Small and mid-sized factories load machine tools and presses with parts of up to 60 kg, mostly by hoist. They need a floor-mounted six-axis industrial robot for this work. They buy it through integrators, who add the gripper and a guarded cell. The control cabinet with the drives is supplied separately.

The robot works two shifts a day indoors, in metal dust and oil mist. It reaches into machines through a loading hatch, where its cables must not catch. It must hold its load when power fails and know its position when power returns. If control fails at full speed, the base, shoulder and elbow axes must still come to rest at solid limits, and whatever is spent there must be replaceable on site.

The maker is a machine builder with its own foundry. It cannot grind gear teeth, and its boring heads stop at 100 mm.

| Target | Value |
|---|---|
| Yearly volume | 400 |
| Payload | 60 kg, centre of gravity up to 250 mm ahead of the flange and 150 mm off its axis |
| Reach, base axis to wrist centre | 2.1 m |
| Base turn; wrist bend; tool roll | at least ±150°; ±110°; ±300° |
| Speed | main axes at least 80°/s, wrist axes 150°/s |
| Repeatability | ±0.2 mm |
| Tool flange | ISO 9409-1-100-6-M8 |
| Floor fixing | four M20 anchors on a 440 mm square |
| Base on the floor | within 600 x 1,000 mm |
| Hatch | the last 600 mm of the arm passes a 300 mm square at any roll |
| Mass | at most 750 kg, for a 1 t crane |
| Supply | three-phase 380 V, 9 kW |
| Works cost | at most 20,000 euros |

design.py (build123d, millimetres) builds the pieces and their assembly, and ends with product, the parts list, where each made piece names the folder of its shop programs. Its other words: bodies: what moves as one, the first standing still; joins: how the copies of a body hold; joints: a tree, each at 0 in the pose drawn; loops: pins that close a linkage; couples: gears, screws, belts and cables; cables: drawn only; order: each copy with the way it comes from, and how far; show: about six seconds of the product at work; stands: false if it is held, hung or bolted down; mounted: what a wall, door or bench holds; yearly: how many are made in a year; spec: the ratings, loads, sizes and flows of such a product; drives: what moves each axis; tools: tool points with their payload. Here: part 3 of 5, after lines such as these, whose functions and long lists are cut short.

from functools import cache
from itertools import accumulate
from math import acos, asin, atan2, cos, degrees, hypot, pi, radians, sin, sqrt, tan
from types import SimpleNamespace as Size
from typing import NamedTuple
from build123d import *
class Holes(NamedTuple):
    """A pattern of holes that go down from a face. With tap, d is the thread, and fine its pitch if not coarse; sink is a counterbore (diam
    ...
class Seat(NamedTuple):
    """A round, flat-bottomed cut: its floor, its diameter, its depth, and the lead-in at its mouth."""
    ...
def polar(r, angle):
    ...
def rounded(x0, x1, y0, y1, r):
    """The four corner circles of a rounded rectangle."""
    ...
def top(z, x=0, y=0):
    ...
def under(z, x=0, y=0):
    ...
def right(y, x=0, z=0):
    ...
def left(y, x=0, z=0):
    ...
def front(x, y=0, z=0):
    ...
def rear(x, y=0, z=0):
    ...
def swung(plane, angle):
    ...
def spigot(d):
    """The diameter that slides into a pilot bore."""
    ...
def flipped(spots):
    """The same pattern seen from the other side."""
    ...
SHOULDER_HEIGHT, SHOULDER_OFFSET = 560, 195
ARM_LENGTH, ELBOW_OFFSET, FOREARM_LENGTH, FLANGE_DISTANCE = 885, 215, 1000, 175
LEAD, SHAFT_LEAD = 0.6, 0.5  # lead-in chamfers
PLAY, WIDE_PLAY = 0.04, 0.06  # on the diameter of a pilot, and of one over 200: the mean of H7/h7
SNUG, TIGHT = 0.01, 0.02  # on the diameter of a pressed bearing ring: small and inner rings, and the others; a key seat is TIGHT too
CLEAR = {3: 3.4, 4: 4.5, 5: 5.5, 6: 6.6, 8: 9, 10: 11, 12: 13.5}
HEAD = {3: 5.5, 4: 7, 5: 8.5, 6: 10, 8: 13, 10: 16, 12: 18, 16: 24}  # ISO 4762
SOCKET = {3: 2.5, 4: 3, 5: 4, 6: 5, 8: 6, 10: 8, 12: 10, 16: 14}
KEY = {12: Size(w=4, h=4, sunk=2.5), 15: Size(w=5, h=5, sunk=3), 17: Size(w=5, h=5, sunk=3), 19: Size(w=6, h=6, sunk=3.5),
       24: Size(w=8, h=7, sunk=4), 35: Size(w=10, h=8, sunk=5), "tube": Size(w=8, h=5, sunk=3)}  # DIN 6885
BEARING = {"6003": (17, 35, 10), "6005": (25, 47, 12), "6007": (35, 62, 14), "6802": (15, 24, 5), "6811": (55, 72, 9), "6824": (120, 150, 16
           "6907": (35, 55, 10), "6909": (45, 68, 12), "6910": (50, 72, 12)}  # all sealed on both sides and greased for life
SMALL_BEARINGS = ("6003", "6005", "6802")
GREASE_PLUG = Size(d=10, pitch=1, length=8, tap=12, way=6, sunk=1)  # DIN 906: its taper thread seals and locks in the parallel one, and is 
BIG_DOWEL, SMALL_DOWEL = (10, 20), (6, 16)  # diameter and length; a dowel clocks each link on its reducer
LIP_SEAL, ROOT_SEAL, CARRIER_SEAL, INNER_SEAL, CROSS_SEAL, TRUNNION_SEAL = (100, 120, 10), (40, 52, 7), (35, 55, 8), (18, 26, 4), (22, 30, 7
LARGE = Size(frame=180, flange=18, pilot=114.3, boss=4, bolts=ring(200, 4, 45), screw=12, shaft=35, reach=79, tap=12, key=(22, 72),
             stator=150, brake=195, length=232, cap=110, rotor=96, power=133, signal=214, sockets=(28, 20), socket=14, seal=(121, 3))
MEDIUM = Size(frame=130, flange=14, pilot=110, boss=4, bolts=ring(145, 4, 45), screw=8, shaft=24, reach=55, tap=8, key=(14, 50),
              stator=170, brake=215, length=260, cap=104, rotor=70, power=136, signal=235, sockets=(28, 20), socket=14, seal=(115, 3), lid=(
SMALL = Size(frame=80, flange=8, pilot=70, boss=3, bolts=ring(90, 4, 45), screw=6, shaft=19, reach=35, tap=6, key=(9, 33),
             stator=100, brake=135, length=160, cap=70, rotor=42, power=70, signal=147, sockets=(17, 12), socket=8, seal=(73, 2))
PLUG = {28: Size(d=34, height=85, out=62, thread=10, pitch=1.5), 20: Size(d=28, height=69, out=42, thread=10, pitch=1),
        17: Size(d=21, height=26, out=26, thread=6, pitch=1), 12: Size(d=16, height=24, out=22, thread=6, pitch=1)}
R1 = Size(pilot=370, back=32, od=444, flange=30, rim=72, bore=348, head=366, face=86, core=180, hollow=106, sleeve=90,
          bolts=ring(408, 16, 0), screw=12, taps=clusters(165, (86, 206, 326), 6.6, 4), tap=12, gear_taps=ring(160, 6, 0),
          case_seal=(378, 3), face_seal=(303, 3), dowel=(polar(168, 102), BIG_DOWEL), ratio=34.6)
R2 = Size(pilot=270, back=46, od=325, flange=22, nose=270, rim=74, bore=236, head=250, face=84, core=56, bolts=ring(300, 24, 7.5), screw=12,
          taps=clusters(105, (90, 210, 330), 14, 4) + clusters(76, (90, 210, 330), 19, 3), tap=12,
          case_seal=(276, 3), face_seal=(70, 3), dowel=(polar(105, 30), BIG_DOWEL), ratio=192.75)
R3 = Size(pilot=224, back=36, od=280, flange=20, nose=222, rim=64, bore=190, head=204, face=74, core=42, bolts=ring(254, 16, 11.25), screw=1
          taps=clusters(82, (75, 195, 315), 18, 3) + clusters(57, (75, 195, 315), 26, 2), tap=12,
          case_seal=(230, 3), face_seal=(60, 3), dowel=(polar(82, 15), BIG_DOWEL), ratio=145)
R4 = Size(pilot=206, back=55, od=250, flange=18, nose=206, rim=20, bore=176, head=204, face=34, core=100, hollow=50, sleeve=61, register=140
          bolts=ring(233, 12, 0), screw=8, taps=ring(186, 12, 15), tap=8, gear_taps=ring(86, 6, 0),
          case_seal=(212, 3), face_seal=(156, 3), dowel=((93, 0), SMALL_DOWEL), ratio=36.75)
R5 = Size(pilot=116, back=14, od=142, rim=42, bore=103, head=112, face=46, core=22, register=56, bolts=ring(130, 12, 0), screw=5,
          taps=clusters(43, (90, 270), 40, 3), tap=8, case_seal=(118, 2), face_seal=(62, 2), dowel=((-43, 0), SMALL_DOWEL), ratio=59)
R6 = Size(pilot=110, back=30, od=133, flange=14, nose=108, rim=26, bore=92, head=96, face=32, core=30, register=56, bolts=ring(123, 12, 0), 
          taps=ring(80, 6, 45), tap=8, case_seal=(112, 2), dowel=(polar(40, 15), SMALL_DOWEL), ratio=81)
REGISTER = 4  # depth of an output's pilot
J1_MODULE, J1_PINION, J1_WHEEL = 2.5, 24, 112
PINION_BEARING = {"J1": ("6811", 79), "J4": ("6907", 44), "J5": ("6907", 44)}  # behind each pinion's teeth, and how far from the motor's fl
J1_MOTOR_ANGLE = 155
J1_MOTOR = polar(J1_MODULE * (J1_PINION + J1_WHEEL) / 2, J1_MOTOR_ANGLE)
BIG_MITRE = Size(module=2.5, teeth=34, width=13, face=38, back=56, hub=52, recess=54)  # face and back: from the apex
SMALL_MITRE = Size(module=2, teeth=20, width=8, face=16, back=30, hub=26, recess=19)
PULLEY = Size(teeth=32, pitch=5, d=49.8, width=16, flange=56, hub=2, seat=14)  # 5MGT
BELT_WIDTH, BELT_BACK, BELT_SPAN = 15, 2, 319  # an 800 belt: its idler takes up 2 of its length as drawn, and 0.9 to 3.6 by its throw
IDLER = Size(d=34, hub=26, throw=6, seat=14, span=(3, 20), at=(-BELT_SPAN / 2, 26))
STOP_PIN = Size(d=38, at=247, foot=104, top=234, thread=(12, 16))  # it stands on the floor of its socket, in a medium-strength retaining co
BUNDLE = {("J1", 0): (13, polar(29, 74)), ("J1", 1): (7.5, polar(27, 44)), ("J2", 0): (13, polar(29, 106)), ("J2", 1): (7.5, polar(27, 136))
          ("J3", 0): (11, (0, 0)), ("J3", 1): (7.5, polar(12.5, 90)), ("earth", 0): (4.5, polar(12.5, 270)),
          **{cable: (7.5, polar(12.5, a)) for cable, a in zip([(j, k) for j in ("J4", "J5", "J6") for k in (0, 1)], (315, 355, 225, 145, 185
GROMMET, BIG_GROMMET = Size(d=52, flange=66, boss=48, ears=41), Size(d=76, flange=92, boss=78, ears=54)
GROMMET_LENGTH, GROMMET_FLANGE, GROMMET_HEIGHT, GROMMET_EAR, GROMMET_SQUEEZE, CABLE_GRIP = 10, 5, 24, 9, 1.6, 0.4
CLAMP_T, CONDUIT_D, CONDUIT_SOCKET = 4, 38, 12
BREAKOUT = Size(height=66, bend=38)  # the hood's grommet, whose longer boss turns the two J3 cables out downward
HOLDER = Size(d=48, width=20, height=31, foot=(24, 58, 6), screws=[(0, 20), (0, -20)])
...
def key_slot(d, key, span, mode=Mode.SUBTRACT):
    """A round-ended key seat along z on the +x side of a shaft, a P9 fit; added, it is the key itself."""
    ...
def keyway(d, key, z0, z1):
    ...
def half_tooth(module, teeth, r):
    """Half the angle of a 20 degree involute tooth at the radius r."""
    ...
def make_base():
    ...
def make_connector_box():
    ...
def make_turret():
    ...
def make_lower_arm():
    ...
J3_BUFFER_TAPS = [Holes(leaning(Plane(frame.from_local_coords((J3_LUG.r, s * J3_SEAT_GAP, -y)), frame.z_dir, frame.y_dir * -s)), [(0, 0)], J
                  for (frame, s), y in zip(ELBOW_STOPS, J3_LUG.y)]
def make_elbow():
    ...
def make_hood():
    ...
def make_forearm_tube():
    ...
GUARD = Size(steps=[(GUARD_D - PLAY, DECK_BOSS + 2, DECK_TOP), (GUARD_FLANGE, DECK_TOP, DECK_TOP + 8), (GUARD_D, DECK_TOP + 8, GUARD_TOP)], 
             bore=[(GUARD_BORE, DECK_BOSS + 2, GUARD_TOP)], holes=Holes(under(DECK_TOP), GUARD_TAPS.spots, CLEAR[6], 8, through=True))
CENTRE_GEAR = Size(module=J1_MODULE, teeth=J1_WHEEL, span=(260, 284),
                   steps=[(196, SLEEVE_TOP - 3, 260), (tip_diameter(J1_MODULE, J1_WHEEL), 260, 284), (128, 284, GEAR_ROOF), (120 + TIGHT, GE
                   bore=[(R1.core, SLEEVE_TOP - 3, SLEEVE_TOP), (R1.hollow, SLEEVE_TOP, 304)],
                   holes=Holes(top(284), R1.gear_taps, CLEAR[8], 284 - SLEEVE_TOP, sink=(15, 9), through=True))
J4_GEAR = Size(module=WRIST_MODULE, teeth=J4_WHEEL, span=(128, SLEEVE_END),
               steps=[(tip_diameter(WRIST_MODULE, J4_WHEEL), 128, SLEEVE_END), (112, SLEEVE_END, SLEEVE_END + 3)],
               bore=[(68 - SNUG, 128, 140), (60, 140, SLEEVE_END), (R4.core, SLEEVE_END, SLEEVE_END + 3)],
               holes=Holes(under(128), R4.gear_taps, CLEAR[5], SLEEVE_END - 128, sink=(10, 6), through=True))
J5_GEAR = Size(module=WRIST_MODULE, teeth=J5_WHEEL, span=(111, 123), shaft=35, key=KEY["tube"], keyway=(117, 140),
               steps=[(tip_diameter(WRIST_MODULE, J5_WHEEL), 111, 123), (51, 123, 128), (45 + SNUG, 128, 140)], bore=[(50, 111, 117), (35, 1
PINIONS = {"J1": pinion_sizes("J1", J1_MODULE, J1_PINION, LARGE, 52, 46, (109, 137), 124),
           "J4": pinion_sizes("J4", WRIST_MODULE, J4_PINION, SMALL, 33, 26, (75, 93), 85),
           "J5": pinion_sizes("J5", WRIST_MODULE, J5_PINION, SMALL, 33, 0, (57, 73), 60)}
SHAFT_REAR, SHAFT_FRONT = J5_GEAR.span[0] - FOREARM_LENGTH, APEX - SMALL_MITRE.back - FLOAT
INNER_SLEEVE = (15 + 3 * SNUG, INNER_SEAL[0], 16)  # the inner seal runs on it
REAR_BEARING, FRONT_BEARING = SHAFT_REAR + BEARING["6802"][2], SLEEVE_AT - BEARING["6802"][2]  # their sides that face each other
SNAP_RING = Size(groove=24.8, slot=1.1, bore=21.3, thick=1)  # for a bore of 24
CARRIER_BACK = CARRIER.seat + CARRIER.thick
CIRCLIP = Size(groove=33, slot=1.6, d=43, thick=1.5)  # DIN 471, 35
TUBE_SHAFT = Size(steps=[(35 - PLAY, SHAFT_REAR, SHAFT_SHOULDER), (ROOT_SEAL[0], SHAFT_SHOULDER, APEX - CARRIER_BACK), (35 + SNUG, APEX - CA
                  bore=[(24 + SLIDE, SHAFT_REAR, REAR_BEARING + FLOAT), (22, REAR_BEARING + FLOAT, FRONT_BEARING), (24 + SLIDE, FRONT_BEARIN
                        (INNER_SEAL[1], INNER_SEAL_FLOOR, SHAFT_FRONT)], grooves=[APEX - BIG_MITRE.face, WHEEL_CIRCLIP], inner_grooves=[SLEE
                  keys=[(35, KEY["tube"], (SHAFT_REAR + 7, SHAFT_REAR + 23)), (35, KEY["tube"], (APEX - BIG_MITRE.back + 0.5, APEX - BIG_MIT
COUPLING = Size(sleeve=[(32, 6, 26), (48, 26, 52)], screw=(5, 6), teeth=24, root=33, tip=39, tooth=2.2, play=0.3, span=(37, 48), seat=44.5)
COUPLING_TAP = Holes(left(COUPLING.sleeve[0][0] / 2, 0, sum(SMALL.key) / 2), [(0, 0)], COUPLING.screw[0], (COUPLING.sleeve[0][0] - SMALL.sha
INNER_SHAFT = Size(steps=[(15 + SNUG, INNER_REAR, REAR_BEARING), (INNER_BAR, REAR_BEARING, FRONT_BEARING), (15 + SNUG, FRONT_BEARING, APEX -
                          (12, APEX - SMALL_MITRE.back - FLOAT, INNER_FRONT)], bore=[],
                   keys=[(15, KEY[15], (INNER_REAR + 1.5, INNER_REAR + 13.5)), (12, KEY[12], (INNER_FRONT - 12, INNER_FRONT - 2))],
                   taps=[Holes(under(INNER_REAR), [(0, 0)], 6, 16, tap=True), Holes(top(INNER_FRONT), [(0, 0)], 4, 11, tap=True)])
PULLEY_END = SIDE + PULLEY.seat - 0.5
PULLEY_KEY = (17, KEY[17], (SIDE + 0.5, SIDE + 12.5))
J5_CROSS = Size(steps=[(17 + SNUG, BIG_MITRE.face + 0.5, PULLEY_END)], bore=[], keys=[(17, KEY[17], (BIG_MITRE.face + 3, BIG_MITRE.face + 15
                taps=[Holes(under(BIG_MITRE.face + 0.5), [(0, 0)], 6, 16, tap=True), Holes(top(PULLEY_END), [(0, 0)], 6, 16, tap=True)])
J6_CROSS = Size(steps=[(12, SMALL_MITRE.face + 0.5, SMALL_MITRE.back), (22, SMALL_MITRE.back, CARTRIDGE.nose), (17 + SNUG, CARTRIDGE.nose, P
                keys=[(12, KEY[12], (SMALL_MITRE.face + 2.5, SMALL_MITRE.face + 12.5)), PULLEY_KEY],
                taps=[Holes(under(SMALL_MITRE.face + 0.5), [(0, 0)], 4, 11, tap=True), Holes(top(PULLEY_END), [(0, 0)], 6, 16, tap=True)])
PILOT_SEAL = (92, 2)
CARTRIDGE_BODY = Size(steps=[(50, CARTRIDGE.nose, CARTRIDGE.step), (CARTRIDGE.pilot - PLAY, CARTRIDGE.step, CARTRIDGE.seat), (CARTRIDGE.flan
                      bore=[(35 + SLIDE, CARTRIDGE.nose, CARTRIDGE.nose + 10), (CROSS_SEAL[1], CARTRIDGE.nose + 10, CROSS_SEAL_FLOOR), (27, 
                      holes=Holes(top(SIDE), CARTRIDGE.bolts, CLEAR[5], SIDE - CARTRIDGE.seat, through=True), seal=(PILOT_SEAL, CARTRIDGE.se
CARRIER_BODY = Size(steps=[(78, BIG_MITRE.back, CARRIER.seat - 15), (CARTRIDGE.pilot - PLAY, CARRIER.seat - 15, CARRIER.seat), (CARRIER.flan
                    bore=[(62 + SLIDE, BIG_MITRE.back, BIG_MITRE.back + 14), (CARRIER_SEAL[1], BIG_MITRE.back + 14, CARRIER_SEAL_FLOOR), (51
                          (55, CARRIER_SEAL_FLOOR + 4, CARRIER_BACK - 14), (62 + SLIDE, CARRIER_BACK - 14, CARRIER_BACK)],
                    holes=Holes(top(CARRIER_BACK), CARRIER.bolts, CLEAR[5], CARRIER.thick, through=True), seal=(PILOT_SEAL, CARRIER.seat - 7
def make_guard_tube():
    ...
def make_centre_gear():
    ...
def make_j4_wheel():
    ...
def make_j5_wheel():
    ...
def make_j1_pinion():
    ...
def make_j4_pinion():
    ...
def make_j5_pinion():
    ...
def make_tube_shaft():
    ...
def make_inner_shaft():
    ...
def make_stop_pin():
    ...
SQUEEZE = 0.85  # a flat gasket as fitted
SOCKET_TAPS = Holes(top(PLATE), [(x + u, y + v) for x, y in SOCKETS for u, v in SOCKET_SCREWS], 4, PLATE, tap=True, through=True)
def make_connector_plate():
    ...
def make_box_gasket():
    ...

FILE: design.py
BRACKET_CLAMP_TAPS = clamp_taps(top(BRACKET_T, *BRACKET_AT), BIG_GROMMET, BRACKET_T)


def bracket_sketch():
    ear, middle = ((BRACKET_AT[0] + x, BRACKET_AT[1] + y, r) for x, y, r in oval(BIG_GROMMET, 1)[2:])
    with BuildSketch() as sketch:
        add(hull([ear, middle, (*BRACKET_TAPS.spots[1], 10), middle]))
        with Locations(BRACKET_AT):
            Circle(BIG_GROMMET.d / 2, mode=Mode.SUBTRACT)
        with Locations(*BRACKET_TAPS.spots):
            Circle(CLEAR[6] / 2, mode=Mode.SUBTRACT)
    return sketch.sketch.face()


def make_harness_bracket():
    with BuildPart() as bracket:
        extrude(bracket_sketch(), BRACKET_T)
        drill(BRACKET_CLAMP_TAPS)
    return bracket.part


def clamp_sketch(g, hole):
    with BuildSketch() as sketch:
        add(hull(oval(g)))
        Circle(hole / 2, mode=Mode.SUBTRACT)
        with GridLocations(1, 2 * g.ears, 1, 2):
            Circle(CLEAR[6] / 2, mode=Mode.SUBTRACT)
    return sketch.sketch.face()


def clamp_plate(g):
    with BuildPart() as plate:
        extrude(clamp_sketch(g, g.boss + 1), CLAMP_T)
    return plate.part


def make_trunk_clamp():
    return clamp_plate(BIG_GROMMET)


def make_harness_clamp():
    return clamp_plate(GROMMET)


def shim_sketch():
    with BuildSketch() as sketch:
        Circle(CARTRIDGE.flange / 2)
        Circle(CARTRIDGE.pilot / 2 + 0.25, mode=Mode.SUBTRACT)
        with Locations(*CARTRIDGE.bolts):
            Circle(CLEAR[5] / 2, mode=Mode.SUBTRACT)
    return sketch.sketch.face()


def make_shim():
    with BuildPart() as shim:
        extrude(shim_sketch(), SHIM)
    return shim.part


def make_battery_board():
    with BuildPart() as board:
        with BuildSketch():
            RectangleRounded(BOARD_W, BOARD_H, BOARD_R)
            with Locations(*BOARD_HOLES):
                Circle(1.6, mode=Mode.SUBTRACT)
            with Locations(*[(x + u, y + v) for x, y in CELLS for u, v in CELL_PEGS]):
                Circle(1.3, mode=Mode.SUBTRACT)
        extrude(amount=BOARD_T)
    return board.part


# ---------------------------------------------------------------- bought: servo motors
RUN = 0.1  # running play inside a bought unit, on the diameter


def motor_section(m, inset):
    """A square frame with a flute at each corner for the screw and its key."""
    with BuildSketch() as section:
        RectangleRounded(m.frame - 2 * inset, m.frame - 2 * inset, m.frame / 10)
        with Locations(*[(x * 1.14, y * 1.14) for x, y in m.bolts]):
            Circle(HEAD[m.screw] / 2 + hypot(*m.bolts[0]) * 0.14 + 1.5, mode=Mode.SUBTRACT)
    return section.sketch.face()


def socket_face(m, which):
    """The root of a motor's power (0) or encoder (1) socket."""
    return right(-(m.frame / 2 - 1, m.cap / 2)[which], 0, -(m.power, m.signal)[which])


def motor_socket(m, which):
    with Locations(socket_face(m, which).offset(-4)):
        Box(m.sockets[which] + 4, m.sockets[which] + 4, 5, align=UP)
        Cylinder(m.sockets[which] / 2, m.socket + 4, align=UP)


def make_stator(m):
    """A motor's flange, frame and winding, with its power and brake socket."""
    with BuildPart() as stator:
        extrude(hull(rounded(-m.frame / 2, m.frame / 2, -m.frame / 2, m.frame / 2, m.frame / 12)), -m.flange)
        extrude(top(-m.flange) * motor_section(m, 1), m.flange - m.stator)
        with Locations((0, 0, -(m.stator + m.flange) / 2)), PolarLocations(m.frame / 2, 4), GridLocations(1, m.frame * 0.46, 1, 2):
            Box(6, m.frame / 24, m.stator - m.flange - 12, mode=Mode.SUBTRACT)
        turn([(m.pilot - PLAY, 0, m.boss)])
        motor_socket(m, 0)
        turn([(m.shaft + 5 + RUN, -m.stator - 1, 10 - m.stator), (m.rotor + 1, 10 - m.stator, -m.flange - 8), (m.shaft + 5 + RUN, -m.flange - 8, m.boss + 1)], lead=0, mode=Mode.SUBTRACT)
        seal_groove(m.seal, 0, 1)
        drill(Holes(top(0), m.bolts, CLEAR[m.screw], m.flange, through=True))
    return stator.part


def make_rotor(m):
    with BuildPart() as rotor:
        turn([(12, -m.brake - 14, -m.brake), (m.shaft + 5, -m.brake, 10.1 - m.stator), (m.rotor, 10.1 - m.stator, -m.flange - 8.1),
              (m.shaft + 5, -m.flange - 8.1, m.boss), (m.shaft, m.boss, m.reach)])
        key_slot(m.shaft, KEY[m.shaft], m.key, Mode.ADD)
        drill(rotor_tap(m))
    return rotor.part


def rotor_tap(m):
    return Holes(top(m.reach), [(0, 0)], m.tap, 2.5 * m.tap + 3, tap=True)


def make_brake(m):
    with BuildPart() as brake:
        extrude(top(-m.stator) * motor_section(m, 2.5), m.stator - m.brake)
        chamfer(brake.faces().sort_by(Axis.Z)[0].edges(), m.frame / 60)
        if hasattr(m, "lid"):  # over the brake's terminals
            with Locations(left(m.frame / 2 - 2.5, 0, -(m.stator + m.brake) / 2)):
                Box(*m.lid, align=UP)
        turn([(m.shaft + 5 + RUN, -m.brake - 1, 1 - m.stator)], lead=0, mode=Mode.SUBTRACT)
    return brake.part


def make_encoder(m):
    with BuildPart() as encoder:
        spin([(0, -m.length), (m.cap / 2, -m.length, m.cap / 12), (m.cap / 2, -m.brake), (6.5, -m.brake), (6.5, -m.brake - 15), (0, -m.brake - 15)])
        motor_socket(m, 1)
    return encoder.part


def make_plug(size):
    """An angled circular plug: its coupling nut at z = 0, its cable leaving along +x."""
    p = PLUG[size]
    with BuildPart() as plug:
        with BuildLine(Plane.XZ) as path:
            FilletPolyline((0, 1), (0, p.height), (p.out, p.height), radius=p.d * 0.45)
        with BuildSketch(top(1)):
            Circle(p.d * 0.4)
        sweep(path=path.line)
        turn([(p.d, 0, p.height * 0.42)])
        with Locations(front(p.out * 0.55, 0, p.height)):
            Cylinder(p.d * 0.47, p.out * 0.3, align=UP)
        Cylinder(size / 2, p.thread, align=UP, mode=Mode.SUBTRACT)
    return plug.part


# ---------------------------------------------------------------- bought: reducers, each a case, an output carrier and an input
def race(d, z0, z1, rib, play=0):
    """A round face with the rib by which a unit's own bearings hold one of its parts in the other."""
    a, b = z0 + (z1 - z0) * 0.55, z0 + (z1 - z0) * 0.75
    return [(d - play, z0, a + play / 2), (d + rib - play, a + play / 2, b - play / 2), (d - play, b - play / 2, z1)]


def main_race(r, play=0):
    return race(r.bore, -r.back, r.rim, 6, play)


def output_taps(r):
    """Those of J4 go through the carrier's flange; their screws end inside it, 2 short of the standing case."""
    return Holes(top(r.face), r.taps, r.tap, r.face - r.rim - 1 if r is R4 else 2 * r.tap + 2, tap=True, through=r is R4)


def make_j1_case():
    with BuildPart() as case:
        turn([(spigot(R1.pilot), -R1.back, 0), (R1.od, 0, R1.rim)], main_race(R1), 1)
        with BuildSketch(top(R1.flange)):
            with PolarLocations(hypot(*R1.bolts[0]) + 20, len(R1.bolts)):
                RectangleRounded(66, 42, 16)
        extrude(amount=R1.rim, mode=Mode.SUBTRACT)
        seal_groove(R1.case_seal, 0, -1)
        drill(Holes(top(R1.flange), R1.bolts, CLEAR[R1.screw], R1.flange, through=True))
    return case.part


def make_case(r):
    with BuildPart() as case:
        turn([(spigot(r.pilot), -r.back, 0), (r.od, 0, r.flange), (r.nose, r.flange, r.rim)], main_race(r))
        seal_groove(r.case_seal, 0, -1)
        drill(Holes(under(0), flipped(r.bolts), CLEAR[r.screw], r.flange - 2, through=True))
    return case.part


J5_CASE_BOLTS = Holes(under(-R5.back), R5.bolts, CLEAR[5], R5.back, sink=(9.5, 6), through=True)
J5_CASE_TAPS = Holes(under(-R5.back), COVER_NOSE, 5, 11, tap=True)
J5_OUTPUT_BOLTS = Holes(under(-R5.back), R5.taps, CLEAR[8], R5.back + R5.face, sink=(14, R5.back), through=True)


def make_j5_case():
    with BuildPart() as case:
        turn([(R5.od, -R5.back, 0), (R5.pilot - PLAY, 0, R5.rim)], main_race(R5))
        seal_groove(R5.case_seal, 0, 1)
        drill(J5_CASE_BOLTS, J5_CASE_TAPS)
    return case.part


def input_race(r, play=0):
    """The input gears of J2 and J3 sit on their motors' shafts and slide in with them; the others run in their units."""
    return [(r.core - play, -r.back, r.rim * 0.5)] if r in (R2, R3) else race(r.core, -r.back, r.rim * 0.5, 6, play)


def make_carrier(r):
    with BuildPart() as carrier:
        outside = main_race(r, RUN) + [(r.bore - 2, r.rim, r.rim + 1), (spigot(r.head), r.rim + 1, r.face)]
        if r is R5:
            turn(outside + [(r.register - PLAY, r.face, r.face + REGISTER)])
            turn(input_race(r), lead=0, mode=Mode.SUBTRACT)
            drill(J5_OUTPUT_BOLTS)
        else:
            mouth = [(r.core, r.rim * 0.5, r.face - REGISTER), (r.register, r.face - REGISTER, r.face)] if hasattr(r, "register") else [(r.core, r.rim * 0.5, r.face)]
            turn(outside, input_race(r) + mouth)
            drill(output_taps(r))
        spot, (d, length) = r.dowel
        drill(Holes(top(r.face), [spot], d - SNUG, length / 2))
        if hasattr(r, "face_seal"):
            seal_groove(r.face_seal, r.face, 1)
    return carrier.part


J1_SLEEVE_TAPS = Holes(top(R1.sleeve), R1.gear_taps, 8, 19, tap=True)
J4_SLEEVE_TAPS = Holes(under(-R4.sleeve), R4.gear_taps, 5, 13, tap=True)


def make_j1_input():
    with BuildPart() as sleeve:
        turn(input_race(R1, RUN) + [(R1.core - PLAY, R1.rim * 0.5, R1.sleeve)], [(R1.hollow, -R1.back, R1.sleeve)])
        drill(J1_SLEEVE_TAPS)
    return sleeve.part


def make_j4_input():
    with BuildPart() as sleeve:
        turn([(R4.core - PLAY, -R4.sleeve, -R4.back)] + input_race(R4, RUN), [(R4.hollow, -R4.sleeve, R4.rim * 0.5)])
        drill(J4_SLEEVE_TAPS)
    return sleeve.part


# where the motor's flange stands, and where the axial screw's head bears, from the reducer's seat
J2_INPUT = Size(motor=J2_SEAT.origin.Y - J2_MOTOR_SEAT.origin.Y, seat=50)
J3_INPUT = Size(motor=J3_SEAT.origin.Y - J3_MOTOR_SEAT.origin.Y, seat=34)


def make_input_gear(r, m, s):
    with BuildPart() as gear:
        start, floor = min(s.motor + m.key[0], -r.back - 2), s.motor + m.reach
        turn([(r.core - 2, start, -r.back)] + input_race(r, RUN) + [(r.core * 0.6, r.rim * 0.5, s.seat)], [(m.shaft, start, floor), (CLEAR[m.tap], floor, s.seat)])
        keyway(m.shaft, KEY[m.shaft], start, floor - 2)
    return gear.part


J5_INPUT_END = -PULLEY_END - J5_SEAT.origin.Y
J5_INPUT_TAP = Holes(under(J5_INPUT_END), [(0, 0)], 6, 16, tap=True)
J6_INPUT_END = SMALL_MITRE.face + 0.5 - BODY_FRONT
J6_INPUT_TAP = Holes(under(J6_INPUT_END), [(0, 0)], 4, 11, tap=True)


def make_j5_input():
    with BuildPart() as shaft:
        turn([(17, J5_INPUT_END, -R5.back)] + input_race(R5, RUN))
        key_slot(17, KEY[17], (J5_INPUT_END + 1, J5_INPUT_END + 13), Mode.ADD)
        drill(J5_INPUT_TAP)
    return shaft.part


def make_j6_input():
    with BuildPart() as shaft:
        gear, seat = SMALL_MITRE.back - BODY_FRONT, J6_BEARING_AT - BODY_FRONT
        turn([(12, J6_INPUT_END, gear), (22, gear, seat), (25 + SNUG, seat, seat + 12), (R6.core - 1, seat + 12, -R6.back)] + input_race(R6, RUN))
        key_slot(12, KEY[12], (J6_INPUT_END + 2, J6_INPUT_END + 12), Mode.ADD)
        drill(J6_INPUT_TAP)
    return shaft.part


# ---------------------------------------------------------------- bought: transmission parts
def make_mitre(g, d, key):
    """A straight mitre gear with its apex at the origin and a tooth gap toward +x."""
    pitch, lean, r = g.module * g.teeth / 2, sqrt(0.5), d / 2 + SNUG
    toe = 1 - g.width * lean / pitch
    heel = lambda h: (pitch + h * lean, pitch - h * lean)  # (r, z) at h above the pitch cone
    with BuildPart() as gear:
        root = [v * toe for v in heel(-1.6 * g.module)]
        spin([(d / 2 + LEAD, g.face), (g.recess / 2, g.face), (g.recess / 2 + 1, root[1] - 0.01), tuple(root), tuple(v * toe for v in heel(g.module)), heel(g.module), heel(-2 * g.module),
              (g.hub / 2, g.back - 5), (g.hub / 2, g.back - 1), (d / 2 + 2.5, g.back - 1), (d / 2 + 2.5, g.back), (d / 2 + LEAD, g.back), (r, g.back - LEAD), (r, g.face + LEAD)])
        flank = []
        for h in (g.module * k for k in (-1.25, -0.6, -0.2, 0.2, 0.6, 1.1)):
            angle = 180 / g.teeth - half_tooth(g.module, g.teeth / lean, pitch / lean + h) / lean
            flank.append(polar(heel(h)[0] / heel(h)[1], angle))
        gap = flank + flipped(flank)[::-1]
        toe_end, heel_end = ([(x * z, y * z, z) for x, y in gap] for z in (pitch * 0.55, pitch * 1.25))
        sides = [(toe_end[k - 1], toe_end[k], heel_end[k], heel_end[k - 1]) for k in range(len(gap))]
        cutter = Solid(Shell([Face(Wire.make_polygon(side)) for side in (toe_end, heel_end, *sides)]))
        with PolarLocations(0, g.teeth):
            add(cutter, mode=Mode.SUBTRACT)
        keyway(d, key, g.face - 1, g.back)
    return gear.part


def make_pulley():
    p = PULLEY
    with BuildPart() as pulley:
        z = [0, p.hub, p.hub + 1.5, p.hub + 1.5 + p.width, p.hub + 3 + p.width]
        turn([(22, z[0], z[1]), (p.flange, z[1], z[2]), (p.d, z[2], z[3]), (p.flange, z[3], z[4])], [(17 + 2 * SNUG, 0, p.seat), (26, p.seat, z[4])], 0.4)
        with Locations((0, 0, z[2])), PolarLocations(p.d / 2 - 0.6, p.teeth):
            Cylinder(1.6, p.width, align=UP, mode=Mode.SUBTRACT)
        keyway(17, KEY[17], 0, p.seat)
    return pulley.part


def belt_outline(height):
    """The line round both pulleys and under the idler, at a height above the belt's inner face."""
    (x, y), r, q = IDLER.at, PULLEY.d / 2 + height, IDLER.d / 2 + BELT_BACK - height
    u, v = polar(1, 90 + degrees(asin((r + q) / hypot(x, y)) + atan2(-y, -x)))
    with BuildSketch() as outline:
        with BuildLine():
            arcs = [ThreePointArc((0, -r), (r, 0), (r * u, r * v)), ThreePointArc((x - q * u, y - q * v), (x, y - q), (x + q * u, y - q * v)),
                    ThreePointArc((-BELT_SPAN - r * u, r * v), (-BELT_SPAN - r, 0), (-BELT_SPAN, -r))]
            for before, after in zip(arcs, arcs[1:] + arcs[:1]):
                Line(before @ 1, after @ 0)
        make_face()
    return outline.sketch.face()


def make_belt():
    """The back of a toothed belt, without its teeth"""
    with BuildPart() as belt:
        for height, mode in ((BELT_BACK, Mode.ADD), (0, Mode.SUBTRACT)):
            extrude(top(PULLEY.hub + 2) * belt_outline(height), BELT_WIDTH, dir=(0, 0, 1), mode=mode)
    return belt.part


def make_idler_hub():
    """The eccentric hub of a belt tensioner: a key in its socket turns it, and its screw locks it."""
    with BuildPart() as hub:
        turn([(IDLER.hub - RUN, 0, IDLER.span[0])] + race(IDLER.hub, IDLER.span[0], IDLER.seat, 2, RUN), lead=0.3)
        drill(Holes(top(IDLER.seat), [(IDLER.throw, 0)], CLEAR[6], IDLER.seat, through=True))
        with BuildSketch(top(IDLER.seat, -IDLER.throw)):
            RegularPolygon(SOCKET[6] / 2, 6, major_radius=False)
        extrude(amount=-6, mode=Mode.SUBTRACT)
    return hub.part


def make_idler_roller():
    with BuildPart() as roller:
        turn([(IDLER.d, *IDLER.span)], race(IDLER.hub, IDLER.span[0], IDLER.seat, 2) + [(IDLER.hub + 2, IDLER.seat, IDLER.span[1])], 0.3)
    return roller.part

def coupling_teeth(z0, z1, play, mode):
    """The teeth of the coupling, drawn straight"""
    c = COUPLING
    with Locations((0, 0, z0)):
        Cylinder(c.root / 2 + play, z1 - z0, align=UP, mode=mode)
        with PolarLocations(c.root / 2 - 1, c.teeth):
            Box((c.tip - c.root) / 2 + 1 + play, c.tooth + play, z1 - z0, align=(Align.MIN, Align.CENTER, Align.MIN), mode=mode)


def make_coupling_sleeve():
    with BuildPart() as sleeve:
        z0, z1 = COUPLING.sleeve[0][1], COUPLING.sleeve[1][2]
        turn(COUPLING.sleeve, [(SMALL.shaft + 2 * SNUG, z0, z1)])
        coupling_teeth(SMALL.reach, z1, COUPLING.play, Mode.SUBTRACT)
        keyway(SMALL.shaft, KEY[SMALL.shaft], z0, SMALL.reach)
        drill(COUPLING_TAP)
    return sleeve.part


def make_coupling_hub():
    with BuildPart() as hub:
        (z0, z1), end = COUPLING.span, J5_GEAR.span[0] - CASE_REAR
        coupling_teeth(z0, z1, 0, Mode.ADD)
        turn([(26, z1, end - 1), (17.5, end - 1, end)], lead=0)
        turn([(24, z0, COUPLING.seat), (15 + 3 * SNUG, COUPLING.seat, end)], lead=0, mode=Mode.SUBTRACT)
        keyway(15, KEY[15], COUPLING.seat, end)
    return hub.part


@cache
def make_race(name, outer):
    """The inner or the outer ring of a ball bearing."""
    d, outside, width = BEARING[name]
    middle, ball = d + 0.32 * (outside - d), 0.28 * (outside - d)
    with BuildPart() as race_ring:
        turn([(outside if outer else middle, 0, width)], [(middle + RUN if outer else d, 0, width)], 0.3 if d < 30 else 0.6)
        if name not in SMALL_BEARINGS:
            with Locations((0, 0, width / 2)):
                Torus((d + outside) / 4, (ball + RUN * outer) / 2, mode=Mode.SUBTRACT if outer else Mode.ADD)
    return race_ring.part


def make_key(d, key, span):
    """A parallel key as it lies in its shaft, with its middle at z = 0."""
    with BuildPart() as parallel_key:
        key_slot(d, key, ((span[0] - span[1]) / 2, (span[1] - span[0]) / 2), Mode.ADD)
    return parallel_key.part


def make_circlip():
    with BuildPart() as clip:
        turn([(CIRCLIP.d, 0, CIRCLIP.thick)], [(CIRCLIP.groove, 0, CIRCLIP.thick)], 0)
        Box(CIRCLIP.d, 4, 2 * CIRCLIP.thick + 2, align=(Align.MAX, Align.CENTER, Align.CENTER), mode=Mode.SUBTRACT)
    return clip.part


def make_snap_ring():
    with BuildPart() as clip:
        turn([(SNAP_RING.groove, 0, SNAP_RING.thick)], [(SNAP_RING.bore, 0, SNAP_RING.thick)], 0)
        Box(SNAP_RING.groove, 4, 2 * SNAP_RING.thick + 2, align=(Align.MAX, Align.CENTER, Align.CENTER), mode=Mode.SUBTRACT)
    return clip.part


def make_inner_sleeve():
    d, outside, length = INNER_SLEEVE
    with BuildPart() as sleeve:
        turn([(outside, 0, length)], [(d, 0, length)], 0.3)
    return sleeve.part


# ---------------------------------------------------------------- bought: fasteners, seals and fittings
@cache
def make_screw(d, length):
    """ISO 4762."""
    with BuildPart() as screw:
        tip = min(0.6, 0.12 * d)
        spin([(0, -length), (d / 2 - tip, -length), (d / 2, tip - length), (d / 2, 0), (HEAD[d] / 2, 0), (HEAD[d] / 2, 0.9 * d), (HEAD[d] / 2 - 0.09 * d, d), (0, d)])
        with BuildSketch(top(d)):
            RegularPolygon(SOCKET[d] / 2, 6, major_radius=False)
        extrude(amount=-0.55 * d, mode=Mode.SUBTRACT)
    return screw.part


def make_set_screw(d, length):
    """ISO 4026, and the grease plug DIN 906."""
    with BuildPart() as screw:
        turn([(d, -length, 0)])
        with BuildSketch():
            RegularPolygon(d / 4, 6, major_radius=False)
        extrude(amount=-0.39 * d, mode=Mode.SUBTRACT)
    return screw.part


def make_dowel(d, length):
    """ISO 2338."""
    with BuildPart() as dowel:
        turn([(d, 0, length)], lead=d / 10)
    return dowel.part


@cache
def make_washer(d, outside, thick):
    with BuildPart() as washer:
        turn([(outside, 0, thick)], [(d, 0, thick)], 0)
    return washer.part


@cache
def make_o_ring(d, cord):
    with BuildPart() as o_ring:
        Torus((d + cord) / 2, cord / 2)
    return o_ring.part


def make_lip_seal(d, outside, width):
    """A radial shaft seal, its open side toward +z; skin and lip are drawn as moulded, before they are squeezed."""
    r, wall, back = outside / 2 + 0.15, (outside - d) / 7, 0.3 * width
    with BuildPart() as seal:
        spin([(r - 0.5, 0), (r, 0.8), (r, width - 1), (r - 1, width), (r - wall, width), (r - wall, back), (d / 2 + 1.4 * wall, back),
              (d / 2 + wall, width - 1), (d / 2 + wall / 3, width - 1), (d / 2 - 0.4, width - back), (d / 2 + wall / 2, 0)])
    return seal.part


def make_buffer(b):
    """A polyurethane buffer on a steel plate with a stud."""
    (d, length), r = b.stud, b.d / 2
    with BuildPart() as buffer:
        spin([(0, -length), (d / 2 - 0.6, -length), (d / 2, 0.6 - length), (d / 2, 0), (r, 0), (r, b.length, b.d / 10), (0, b.length)])
    return buffer.part


def make_grommet(g, *joints, height=GROMMET_HEIGHT):
    """A flanged grommet with a socket for the conduit. It grips each cable of these joints in a hole of its own; the slits by which they go in are left out"""
    with BuildPart() as grommet:
        extrude(clamp_sketch(g, CONDUIT_D), GROMMET_FLANGE)
        turn([(g.d + GROMMET_SQUEEZE, -GROMMET_LENGTH, 0), (g.boss, 0, height)], lead=1)
        bore(Seat(top(height - CONDUIT_SOCKET), CONDUIT_D - CABLE_GRIP, CONDUIT_SOCKET))
        drill(*[cable_hole(top(height), cable) for cable in BUNDLE if cable[0] in joints])
    return grommet.part


def cable_hole(face, cable):
    d, spot = BUNDLE[cable]
    return Holes(face, [spot], d - CABLE_GRIP, face.origin.Z + GROMMET_LENGTH, through=True)


def make_hood_grommet():
    """The wrist's six cables go straight through; the two of J3 are gripped in bends, which leave the boss toward +x."""
    floor = top(BREAKOUT.height - CONDUIT_SOCKET)
    with BuildPart() as grommet:
        add(make_grommet(GROMMET, height=BREAKOUT.height))
        drill(*[cable_hole(swung(floor, -90), cable) for cable in BUNDLE if cable[0] in WRIST_AXES])
        for d, (u, v) in (BUNDLE["J3", 0], BUNDLE["J3", 1]):
            revolve(Pos(v, u) * floor * Face(Wire.make_circle((d - CABLE_GRIP) / 2)), Axis(floor.from_local_coords((BREAKOUT.bend, 0)), (0, -1, 0)), 90, mode=Mode.SUBTRACT)
    return grommet.part


def make_conduit_holder():
    """A foot with a ring, whose ribs bite into the conduit's grooves; the ring's latched lid is drawn shut"""
    h = HOLDER
    with BuildPart() as holder:
        with BuildSketch():
            RectangleRounded(*h.foot[:2], 4)
        extrude(amount=h.foot[2])
        with BuildSketch(Plane.XZ):
            add(hull([(0, h.height, h.d / 2), (0, h.foot[0] / 2 + 1, h.foot[0] / 2 - 1)]))
            with Locations((0, h.height)):
                Circle((CONDUIT_D - CABLE_GRIP) / 2, mode=Mode.SUBTRACT)
        extrude(amount=h.width / 2, both=True)
        drill(Holes(top(h.foot[2]), h.screws, CLEAR[6], h.foot[2], through=True))
    return holder.part


def make_twin_clamp():
    """Its two halves are drawn as one"""
    c = TWIN_CLAMP
    with BuildPart() as clamp:
        Box(c.length, c.width, c.height, align=UP)
        drill(Holes(top(c.height), [(0, 0)], CLEAR[6], c.height, through=True))
        drill(*[Holes(left(c.width / 2, x, c.height / 2), [(0, 0)], BUNDLE["J3", k][0] - CABLE_GRIP, c.width, through=True) for k, x in enumerate(c.bores)])
    return clamp.part


def make_twin_clamp_cover():
    with BuildPart() as cover:
        with BuildSketch():
            RectangleRounded(TWIN_CLAMP.cover[0], TWIN_CLAMP.width, 2)
            Circle(CLEAR[6] / 2, mode=Mode.SUBTRACT)
        extrude(amount=TWIN_CLAMP.cover[1])
    return cover.part


def connector_flange():
    with BuildSketch() as flange:
        RectangleRounded(*SOCKET_FLANGE, 4)
        with Locations(*SOCKET_SCREWS):
            Circle(CLEAR[4] / 2, mode=Mode.SUBTRACT)
    return flange.sketch


def make_connector_gasket():
    with BuildPart() as gasket:
        with BuildSketch():
            add(connector_flange())
            RectangleRounded(*SOCKET_CUT, 3, mode=Mode.SUBTRACT)
        extrude(amount=SOCKET_GASKET)
    return gasket.part


def make_connector():
    """A size 24B bulkhead housing with its insert; z = 0 on its gasket."""
    with BuildPart() as connector:
        extrude(connector_flange(), 4)
        with BuildSketch():
            RectangleRounded(SOCKET_FLANGE[0], 120, 5)
        extrude(amount=28)
        with BuildSketch():
            RectangleRounded(SOCKET_CUT[0] - 1, 104, 3)
        extrude(amount=-SOCKET_TAIL)
        with BuildSketch(top(28)):
            RectangleRounded(SOCKET_CUT[0], 112, 3)
        extrude(amount=-16, mode=Mode.SUBTRACT)
        with Locations((0, 0, 12)), GridLocations(12, 8, 2, 12):
            Cylinder(1.25, 10, align=UP)
        with Locations((0, 0, 18)), GridLocations(SOCKET_FLANGE[0] + 4, 86, 2, 2):
            Box(5, 22, 16)
    return connector.part


LUG_T = 1


def make_lug():
    """A ring lug with its barrel toward +x."""
    with BuildPart() as lug:
        extrude(hull([(0, 0, 5), (10, 0, 2.5)]), LUG_T)
        with Locations(front(10, 0, 3)):
            Cylinder(3, 9, align=UP)
        Cylinder(2.65, 3, mode=Mode.SUBTRACT)
    return lug.part


def make_spacer():
    with BuildPart() as spacer:
        with BuildSketch():
            RegularPolygon(2.75, 6, major_radius=False)
        extrude(amount=SPACER)
        Cylinder(1.5, 5, align=DOWN)
        with Locations((0, 0, SPACER)):
            Cylinder(1.5, 7, align=DOWN, mode=Mode.SUBTRACT)
    return spacer.part


# ---------------------------------------------------------------- where everything stands
BASE = Rot(0, 0, -90)  # the robot faces -y
ARM = BASE * Pos(SHOULDER_OFFSET, 0, SHOULDER_HEIGHT)
ELBOW = ARM * Pos(0, 0, ARM_LENGTH)
WRIST = ELBOW * Pos(FOREARM_LENGTH, 0, ELBOW_OFFSET)


def on(frame, face, lift=0, angle=0):
    return frame * face.offset(lift).location * Rot(0, 0, angle)


def point(place, *at):
    return [round(v, 3) for v in (place * Pos(*at or (0, 0, 0))).position]


def way(place, *along):
    return [round(v, 5) + 0.0 for v in (place * Pos(*along or (0, 0, 1))).position - place.position]


def each(place, spots, lift=0):
    return [place * Pos(x, y, lift) for x, y in spots]


def heads(frame, holes, grip=0):
    """Where the screws of a pattern bear: in its counterbores, or a grip above its face."""
    return each(on(frame, holes.face), holes.spots, grip - (holes.sink[1] if holes.sink else 0))


def seal_place(place, seal, z=0, way=1):
    """An O-ring in its face groove."""
    return place * Pos(0, 0, z - way * seal[1] * 0.375)


ABOVE, BELOW, AHEAD, BEHIND, LEFT, RIGHT = (way(BASE, *v) for v in ((0, 0, 1), (0, 0, -1), (1, 0, 0), (-1, 0, 0), (0, 1, 0), (0, -1, 0)))
BOX = on(BASE, DUCT_TAPS.face, GASKET * SQUEEZE)
PANEL = BOX * Pos(0, 0, BOX_DEPTH + GASKET * SQUEEZE)
SOCKET_LEVEL = PLATE + SOCKET_GASKET * SQUEEZE
BOARD = on(PANEL, under(-SPACER, *BOARD_AT))
EARTHS = [on(PANEL, under(0, *EARTH_AT), angle=180), heads(BASE, BASE_EARTH)[0] * Rot(0, 0, 180), heads(ARM, ARM_EARTH)[0] * Rot(0, 0, 90)]
BRACKET = BASE * Pos(0, 0, MOTOR_PAD)
HOOD_AT = on(ELBOW, WRIST_MOTOR_SEAT)
REDUCER = {"J1": on(BASE, BASE_SEAT), "J2": on(BASE, J2_SEAT), "J3": on(ELBOW, J3_SEAT), "J4": on(ELBOW, J4_SEAT), "J5": on(WRIST, J5_SEAT), "J6": on(WRIST, J6_SEAT)}
MOTOR = {"J1": on(BASE, under(MOTOR_PAD, *J1_MOTOR), angle=0), "J2": REDUCER["J2"] * Pos(0, 0, J2_INPUT.motor), "J3": REDUCER["J3"] * Pos(0, 0, J3_INPUT.motor),
         **{j: on(ELBOW, front(CASE_REAR, y, ELBOW_OFFSET), angle=180) for j, y in zip(("J4", "J5", "J6"), WRIST_MOTORS)}}
MOTOR_SIZE = {"J1": LARGE, "J2": LARGE, "J3": MEDIUM, "J4": SMALL, "J5": SMALL, "J6": SMALL}
ROTOR = {**MOTOR, "J1": MOTOR["J1"] * Rot(0, 0, 180 - J1_MOTOR_ANGLE - 180 / J1_PINION), **{j: MOTOR[j] * Rot(0, 0, 180) for j in ("J4", "J5", "J6")}}
SET_SCREW_AT = on(ROTOR["J6"], COUPLING_TAP.face, COUPLING.screw[1] - COUPLING_TAP.depth)
J1_GEAR_AT = BASE * Rot(0, 0, J1_MOTOR_ANGLE)
J4_LINE, SHAFT_LINE = on(ELBOW, front(0, 0, ELBOW_OFFSET)), on(WRIST, front(0))
TUBE_AT = REDUCER["J4"] * Pos(0, 0, R4.face)
FLANGE_AT = REDUCER["J6"] * Pos(0, 0, R6.face)
REARWARD = on(WRIST, rear(APEX))  # from the mitre gears' apex
CARTRIDGES = [on(WRIST, p, -SHIM_SEAT) for p in CARTRIDGE_SEATS]  # J5 cross shaft, J6 cross shaft, and the trunnion with the J6 transfer shaft
CROSS = [place * Rot(0, 0, 180 / g.teeth) for place, g in zip(CARTRIDGES, (BIG_MITRE, SMALL_MITRE, SMALL_MITRE))]
PULLEYS = [place * Pos(0, 0, SIDE) for place in (*CROSS, on(WRIST, right(0)))]
SIDES = [on(WRIST, right(-SIDE)), on(WRIST, left(SIDE))]
COVERS = [place * Pos(0, 0, COVER_GASKET * SQUEEZE) for place in SIDES]
SMALL_MITRES = [REARWARD, CROSS[1], CROSS[2], SHAFT_LINE]
OUTLET = {"J1": (0, 0), "J2": (180, 150), "J3": (90, 118), "J4": (285, 90), "J5": (200, 145), "J6": (235, 90)}  # which way the power and encoder plugs point


def plug_place(joint, which):
    m = MOTOR_SIZE[joint]
    return on(MOTOR[joint], socket_face(m, which), m.socket - PLUG[m.sockets[which]].thread, OUTLET[joint][which])


def key_place(place, seat):
    return place * Pos(0, 0, sum(seat[2]) / 2)


def turned_over(place, z):
    return place * Pos(0, 0, z) * Rot(180, 0, 0)


PLUG_PLACES = [on(frame, h.face, -GREASE_PLUG.sunk) for frame, ports in
               ((BASE, BASE_GREASE + TURRET_GREASE), (ARM, ARM_GREASE), (ELBOW, ELBOW_GREASE), (TUBE_AT, TUBE_GREASE), (WRIST, WRIST_GREASE + BODY_GREASE)) for h in ports]
BUFFER_PLACES = [on(ARM, face) for face in J2_BUFFER_SEATS] + [on(ELBOW, h.face) for h in J3_BUFFER_TAPS]
HOLDER_AT, TWIN_CLAMPS = on(BASE, HOLDER_TAPS.face), [on(ELBOW, h.face) for h in J3_CLAMP_TAPS]
DOWEL_PLACES = [REDUCER[j] * Pos(*r.dowel[0], r.face - r.dowel[1][1] / 2) for j, r in zip(REDUCER, (R1, R2, R3, R4, R5, R6))] + heads(WRIST, WRIST_DOWEL, -SMALL_DOWEL[1] / 2)
# Five grommets grip the harness, each under a clamp plate with two screws.
GRIP_TAPS = [(BASE, BULKHEAD_TAPS), (BRACKET, BRACKET_CLAMP_TAPS), *((ARM, h) for h in ARM_PORT_TAPS), (HOOD_AT, HOOD_PORT_TAPS)]
GRIPS = [on(frame, h.face) for frame, h in GRIP_TAPS]
CLAMPS = [p * Pos(0, 0, GROMMET_FLANGE * SQUEEZE) for p in GRIPS]
IDLERS = [place * Pos(*IDLER.at) for place in SIDES]
LARGE_AXES, WRIST_AXES = ("J1", "J2"), ("J4", "J5", "J6")
WIDE_WASHER, SMALL_WASHER = (6.6, 22, 2.5), (4.3, 15, 2)  # hardened: each bridges a hub's bore, clear of the shaft's end, and clamps the hub
TOOTHED_WASHER, PLAIN_WASHER = (5.3, 10, 0.6), (5.3, 10, 1)
SLEEVE = (17 + 3 * SNUG, CROSS_SEAL[0], SIDE - CARTRIDGE.nose - 2 * BEARING["6003"][2])  # clamped between the inner rings in a cartridge; the seal runs on it
WIDE_WASHERS = [p * Pos(0, 0, PULLEY.seat) for p in PULLEYS] + [turned_over(CROSS[0], BIG_MITRE.face), turned_over(ROTOR["J6"], COUPLING.seat)]
SMALL_WASHERS = [turned_over(p, SMALL_MITRE.face) for p in SMALL_MITRES]
BEARING_PLACES = {"6824": [BASE * Pos(0, 0, GEAR_ROOF)], "6909": [J4_LINE * Pos(0, 0, J4_GEAR.span[0])],
                  "6007": [REARWARD * Pos(0, 0, z) for z in (BIG_MITRE.back, CARRIER_BACK - BEARING["6007"][2])],
                  "6802": [SHAFT_LINE * Pos(0, 0, z) for z in (SHAFT_REAR, FRONT_BEARING)],
                  "6003": [p * Pos(0, 0, z) for p in CARTRIDGES for z in (CARTRIDGE.nose, SIDE - BEARING["6003"][2])],
                  "6910": [on(WRIST, BODY_BEARING.floor)], "6005": [on(WRIST, front(J6_BEARING_AT))],
                  **{size: [ROTOR[j] * Pos(0, 0, at) for j, (name, at) in PINION_BEARING.items() if name == size] for size in ("6811", "6907")}}

# name: thread, length, and where its heads bear; all are class 12.9, and all but the earth screws go in with a sealing threadlocker; the plate's earth screw is sealed over its tip
SCREWS = {
    "Guard tube screw": (6, 16, heads(BASE, GUARD_TAPS, GUARD.holes.depth)),
    "Box bolt": (8, 100, heads(BOX, BOX_BOLTS)),
    "Plate screw": (5, 16, each(PANEL, BOX_TAPS.spots, PLATE)),
    "Connector screw": (4, 10, each(PANEL, SOCKET_TAPS.spots, SOCKET_LEVEL + 4)),
    "Board screw": (3, 6, each(BOARD, BOARD_HOLES, BOARD_T)),
    "Earth screw": (5, 8, [p * Pos(0, 0, TOOTHED_WASHER[2] + LUG_T + PLAIN_WASHER[2]) for p in EARTHS]),
    "J1 case screw": (12, 55, each(REDUCER["J1"], R1.bolts, R1.flange)),
    "Centre gear screw": (8, 40, heads(J1_GEAR_AT, CENTRE_GEAR.holes)),
    "Turret screw": (12, 80, each(REDUCER["J1"], R1.taps, R1.face + TURRET_BOLTS.depth)),
    "Bracket screw": (6, 16, heads(BASE, BRACKET_TAPS, BRACKET_T)),
    "Clamp screw": (6, 18, [p for frame, h in GRIP_TAPS for p in heads(frame, h, GROMMET_FLANGE * SQUEEZE + CLAMP_T)]),
    "Holder screw": (6, 16, heads(BASE, HOLDER_TAPS, HOLDER.foot[2])),
    "Twin clamp screw": (6, 40, [p * Pos(0, 0, TWIN_CLAMP.height + TWIN_CLAMP.cover[1]) for p in TWIN_CLAMPS]),
    "J1 motor screw": (12, 35, heads(BASE, J1_MOTOR_TAPS, LARGE.flange)),
    "J2 motor screw": (12, 30, heads(BASE, J2_MOTOR_TAPS, LARGE.flange)),
    "Large shaft screw": (12, 70, [ROTOR["J1"] * Pos(0, 0, PINIONS["J1"].seat), REDUCER["J2"] * Pos(0, 0, J2_INPUT.seat)]),
    "J2 case screw": (12, 45, heads(BASE, J2_TAPS, R2.flange)),
    "Shoulder screw": (12, 45, heads(ARM, HUB_BOLTS[0])),
    "Elbow screw": (12, 45, heads(ARM, HUB_BOLTS[1])),
    "J3 case screw": (12, 45, heads(ELBOW, J3_TAPS, R3.flange)),
    "J3 motor screw": (8, 30, heads(ELBOW, J3_MOTOR_TAPS, MEDIUM.flange)),
    "J3 shaft screw": (8, 90, [REDUCER["J3"] * Pos(0, 0, J3_INPUT.seat)]),
    "J4 case screw": (8, 35, heads(ELBOW, J4_TAPS, R4.flange)),
    "J4 wheel screw": (5, 20, heads(J4_LINE, J4_GEAR.holes)),
    "J4 shaft screw": (6, 65, [ROTOR["J4"] * Pos(0, 0, PINIONS["J4"].seat)]),
    "J5 shaft screw": (6, 40, [ROTOR["J5"] * Pos(0, 0, PINIONS["J5"].seat)]),
    "Wrist motor screw": (6, 18, heads(ELBOW, WRIST_MOTOR_TAPS, SMALL.flange)),
    "Hood screw": (5, 18, heads(HOOD_AT, HOOD_HOLES)),
    "Forearm screw": (8, 30, each(TUBE_AT, R4.taps, ROOT_T)),
    "Wrist screw": (8, 30, heads(WRIST, WRIST_TAPS, TIP_T)),
    "Carrier screw": (5, 18, heads(REARWARD, CARRIER_BODY.holes)),
    "Cartridge screw": (5, 18, [p for c in CARTRIDGES for p in heads(c, CARTRIDGE_BODY.holes)]),
    "J5 case screw": (5, 20, heads(REDUCER["J5"], J5_CASE_BOLTS)),
    "J5 output screw": (8, 65, heads(REDUCER["J5"], J5_OUTPUT_BOLTS)),
    "J6 case screw": (5, 25, heads(WRIST, J6_TAPS, R6.flange)),
    "Flange screw": (8, 20, heads(FLANGE_AT, FLANGE_BOLTS)),
    "End screw": (6, 16, [p * Pos(0, 0, WIDE_WASHER[2]) for p in WIDE_WASHERS]),
    "Mitre screw": (4, 10, [p * Pos(0, 0, SMALL_WASHER[2]) for p in SMALL_WASHERS]),
    "Idler screw": (6, 25, [p * Pos(IDLER.throw, 0, IDLER.seat) for p in IDLERS]),
    "Cover screw": (5, 14, [p for c in COVERS for p in heads(c, COVER_HOLES)]),
}
# name: size, and where it lies
O_RINGS = {
    **{f"{j} case seal": (r.case_seal, [seal_place(REDUCER[j], r.case_seal, 0, 1 if r is R5 else -1)]) for j, r in zip(REDUCER, (R1, R2, R3, R4, R5, R6))},
    **{f"{j} output seal": (r.face_seal, [seal_place(REDUCER[j], r.face_seal, r.face)]) for j, r in zip(REDUCER, (R1, R2, R3, R4, R5))},
    **{f"{name} motor seal": (m.seal, [seal_place(MOTOR[j], m.seal) for j in MOTOR if MOTOR_SIZE[j] is m]) for name, m in (("Large", LARGE), ("J3", MEDIUM), ("Wrist", SMALL))},
    "Guard tube seal": (GUARD.seal[0], [BASE * Pos(0, 0, GUARD.seal[1])]),
    "Pilot seal": (PILOT_SEAL, [p * Pos(0, 0, CARTRIDGE_BODY.seal[1]) for p in CARTRIDGES] + [REARWARD * Pos(0, 0, CARRIER_BODY.seal[1])]),
}
# name: its seat, and where it lies
KEYS = {"Tube key": (TUBE_SHAFT.keys[0], [key_place(SHAFT_LINE, s) for s in TUBE_SHAFT.keys]),
        "Coupling key": (INNER_SHAFT.keys[0], [key_place(SHAFT_LINE, INNER_SHAFT.keys[0])]),
        "Mitre key": (INNER_SHAFT.keys[1], [key_place(SHAFT_LINE, INNER_SHAFT.keys[1])] + [key_place(p, J6_CROSS.keys[0]) for p in CROSS[1:]]),
        "Cross shaft key": (PULLEY_KEY, [key_place(p, PULLEY_KEY) for p in CROSS] + [key_place(CROSS[0], J5_CROSS.keys[0])])}


# ---------------------------------------------------------------- the harness's way
def station(body, frame, at, along):
    return body, Vector(point(frame, *at)), Vector(way(frame, *along)).normalized()


def passage(body, place, sign, inner=-24, height=GROMMET_HEIGHT, side=(0, 1, 0)):
    """Straight through a grommet, which holds the bundle square to its ears: out of its flange (1) or into it (-1)."""
    return [(*station(body, place, (0, 0, z), (0, 0, sign)), Vector(way(place, *side))) for z in (inner, height)[::sign]]


def cross_sections(stations):
    """The bundle's plane at each station; from one grommet to the next it twists evenly."""
    side, before, planes, held = stations[0][3], stations[0][2], [], 0
    for n, (body, at, along, *ears) in enumerate(stations):
        side = side - (before + along) * (side.dot(along) / (1 + before.dot(along)))
        planes.append((body, Plane(at, side.cross(along), along)))
        if ears and n:
            twist = degrees(atan2(side.cross(ears[0]).dot(along), side.dot(ears[0])))
            run = [0, *accumulate((b[1] - a[1]).length for a, b in zip(stations[held:n], stations[held + 1:]))]
            planes[held:] = [(on_body, swung(plane, twist * length / run[-1])) for length, (on_body, plane) in zip(run, planes[held:])]
            side, held = ears[0], n
        before = along
    return planes


# J1 twists the 0.6 m between the first two grommets. Behind the lower arm a loop in a conduit gives J2 and J3 each the length that its whole range takes.
# The J2 loop starts from the holder on the drum and swings in the gap between the arm and the J1 motor, on a radius of 120 or more;
# the J3 loop stands out to the left, clear of the motor hood's sweep. Only the grommets, the holder and the clamps hold the loops: their other stations show how they hang at zero.
TRUNK = [*passage("base", GRIPS[0], -1), station("base", BASE, (-76, 0, 50), (1, 0, 0)), station("base", BASE, (0, 0, 128), (0, 0, 1)), *passage("turret", GRIPS[1], 1, -12)]
SHOULDER_LOOP = [*(station("turret", HOLDER_AT, (0, s * HOLDER.width / 2, HOLDER.height), (0, 1, 0)) for s in (-1, 1)),
                 station("turret", BASE, (-290, 120, 835), (-0.34, 0.32, 0.88)), station("turret", BASE, (-205, 70, 1130), (0.74, -0.6, 0.3)), *passage("lower arm", GRIPS[2], -1, -PORT_BEND.flange)]
INTO_ARM, OUT_OF_ARM = (station("lower arm", on(ARM, face) * Pos(-PORT_BEND.r, 0, -PORT_BEND.flange) * Rot(0, angle, 0), (PORT_BEND.r, 0, 0), (0, 0, sign))
                        for face, angle, sign in zip(ARM_PORTS, PORT_ANGLES, (-1, 1)))
ARM_WAY = [station("lower arm", ARM, (-32, -240, 390), (0.1, 0, 1)), OUT_OF_ARM, *passage("lower arm", GRIPS[3], 1, -PORT_BEND.flange)]
HOOD_MOUTH, HOOD_INSIDE = passage("elbow", GRIPS[4], -1, -16, BREAKOUT.height, (1, 0, 0))
ELBOW_LOOP = [station("lower arm", ARM, (-455, 200, 535), (-0.68, 0.45, 0.58)), station("elbow", ELBOW, (-560, 255, -50), (0.05, -0.05, 1)),
              station("elbow", ELBOW, (-430, 140, 195), (0.66, -0.55, 0.5)), HOOD_MOUTH]
STRETCHES = [TRUNK, [*SHOULDER_LOOP, INTO_ARM], ARM_WAY, ELBOW_LOOP, [HOOD_INSIDE]]
SECTIONS = cross_sections([s for stretch in STRETCHES for s in stretch])


def many(places, piece):
    return [place * piece for place in places]


def screws(name):
    d, length, places = SCREWS[name]
    return many(places, make_screw(d, length))


def o_rings(name):
    return many(O_RINGS[name][1], make_o_ring(*O_RINGS[name][0]))


def keys(name):
    return many(KEYS[name][1], make_key(*KEYS[name][0]))


def races(name, outer):
    return many(BEARING_PLACES[name], make_race(name, outer))


if __name__ == "__main__":
    assembly = Compound(children=[
        BASE * make_base(),  # Base-1
        BOX * make_connector_box(),  # Connector box-1
        *many([p * Pos(0, 0, -GASKET * (1 + SQUEEZE) / 2) for p in (BOX, PANEL)], make_box_gasket()),  # Box gasket
        PANEL * make_connector_plate(),  # Connector plate-1
        *many(each(PANEL, SOCKETS, (PLATE + SOCKET_LEVEL - SOCKET_GASKET) / 2), make_connector_gasket()),  # Connector gasket
        *many(each(PANEL, SOCKETS, SOCKET_LEVEL), make_connector()),  # Heavy connector
        *many(each(BOARD, BOARD_HOLES, -SPACER), make_spacer()),  # Board spacer
        BOARD * make_battery_board(),  # Battery board-1
        *many(EARTHS, make_washer(*TOOTHED_WASHER)),  # Toothed washer
        *many([p * Pos(0, 0, TOOTHED_WASHER[2]) for p in EARTHS], make_lug()),  # Earth lug
        *many([p * Pos(0, 0, TOOTHED_WASHER[2] + LUG_T) for p in EARTHS], make_washer(*PLAIN_WASHER)),  # Earth washer
        BASE * make_guard_tube(),  # Guard tube-1
        BASE * Pos(-STOP_PIN.at, 0) * make_stop_pin(),  # Stop pin-1
        REDUCER["J1"] * make_j1_case(),  # J1 case-1
        REDUCER["J1"] * make_carrier(R1),  # J1 carrier-1
        REDUCER["J1"] * Rot(0, 0, J1_MOTOR_ANGLE) * make_j1_input(),  # J1 input-1
        J1_GEAR_AT * make_centre_gear(),  # Centre gear-1
        BASE * make_turret(),  # Turret-1
        on(BASE, TURRET_SEAL.floor) * make_lip_seal(*LIP_SEAL),  # Lip seal-1
        BRACKET * make_harness_bracket(),  # Harness bracket-1
        *many([MOTOR[j] for j in LARGE_AXES], make_stator(LARGE)),  # Large stator
        *many([ROTOR[j] for j in LARGE_AXES], make_rotor(LARGE)),  # Large rotor
        *many([MOTOR[j] for j in LARGE_AXES], make_brake(LARGE)),  # Large brake
        *many([MOTOR[j] for j in LARGE_AXES], make_encoder(LARGE)),  # Large encoder
        ROTOR["J1"] * make_j1_pinion(),  # J1 pinion-1
        REDUCER["J2"] * make_case(R2),  # J2 case-1
        REDUCER["J2"] * make_carrier(R2),  # J2 carrier-1
        REDUCER["J2"] * make_input_gear(R2, LARGE, J2_INPUT),  # J2 input-1
        ARM * make_lower_arm(),  # Lower arm-1
        REDUCER["J3"] * make_case(R3),  # J3 case-1
        REDUCER["J3"] * make_carrier(R3),  # J3 carrier-1
        REDUCER["J3"] * make_input_gear(R3, MEDIUM, J3_INPUT),  # J3 input-1
        ELBOW * make_elbow(),  # Elbow housing-1
        MOTOR["J3"] * make_stator(MEDIUM),  # J3 stator-1
        ROTOR["J3"] * make_rotor(MEDIUM),  # J3 rotor-1
        MOTOR["J3"] * make_brake(MEDIUM),  # J3 brake-1
        MOTOR["J3"] * make_encoder(MEDIUM),  # J3 encoder-1
        *many([MOTOR[j] for j in WRIST_AXES], make_stator(SMALL)),  # Wrist stator
        *many([ROTOR[j] for j in WRIST_AXES], make_rotor(SMALL)),  # Wrist rotor
        *many([MOTOR[j] for j in WRIST_AXES], make_brake(SMALL)),  # Wrist brake
        *many([MOTOR[j] for j in WRIST_AXES], make_encoder(SMALL)),  # Wrist encoder
        *many([plug_place(j, 0) for j in (*LARGE_AXES, "J3")], make_plug(28)),  # Power plug
        *many([plug_place(j, 1) for j in (*LARGE_AXES, "J3")], make_plug(20)),  # Encoder plug
        *many([plug_place(j, 0) for j in WRIST_AXES], make_plug(17)),  # Wrist power plug
        *many([plug_place(j, 1) for j in WRIST_AXES], make_plug(12)),  # Wrist encoder plug
        HOOD_AT * make_hood(),  # Motor hood-1
        ROTOR["J4"] * make_j4_pinion(),  # J4 pinion-1
        ROTOR["J5"] * make_j5_pinion(),  # J5 pinion-1
        ROTOR["J6"] * make_coupling_sleeve(),  # Coupling sleeve-1
        ROTOR["J6"] * make_coupling_hub(),  # Coupling hub-1
        SET_SCREW_AT * make_set_screw(*COUPLING.screw),  # Coupling screw-1
        J4_LINE * make_j4_wheel(),  # J4 wheel-1
        J4_LINE * make_j5_wheel(),  # J5 wheel-1
        REDUCER["J4"] * make_case(R4),  # J4 case-1
        REDUCER["J4"] * make_carrier(R4),  # J4 carrier-1
        REDUCER["J4"] * make_j4_input(),  # J4 input-1
        TUBE_AT * make_forearm_tube(),  # Forearm tube-1
        on(TUBE_AT, ROOT_SEAL_SEAT.floor) * make_lip_seal(*ROOT_SEAL),  # Root seal-1
        SHAFT_LINE * make_tube_shaft(),  # Tube shaft-1
        SHAFT_LINE * make_inner_shaft(),  # Inner shaft-1
        SHAFT_LINE * Pos(0, 0, TUBE_SHAFT.grooves[0] + 0.05) * make_circlip(),  # Circlip-1
        SHAFT_LINE * Pos(0, 0, TUBE_SHAFT.grooves[1] + 0.05) * make_circlip(),  # Circlip-2
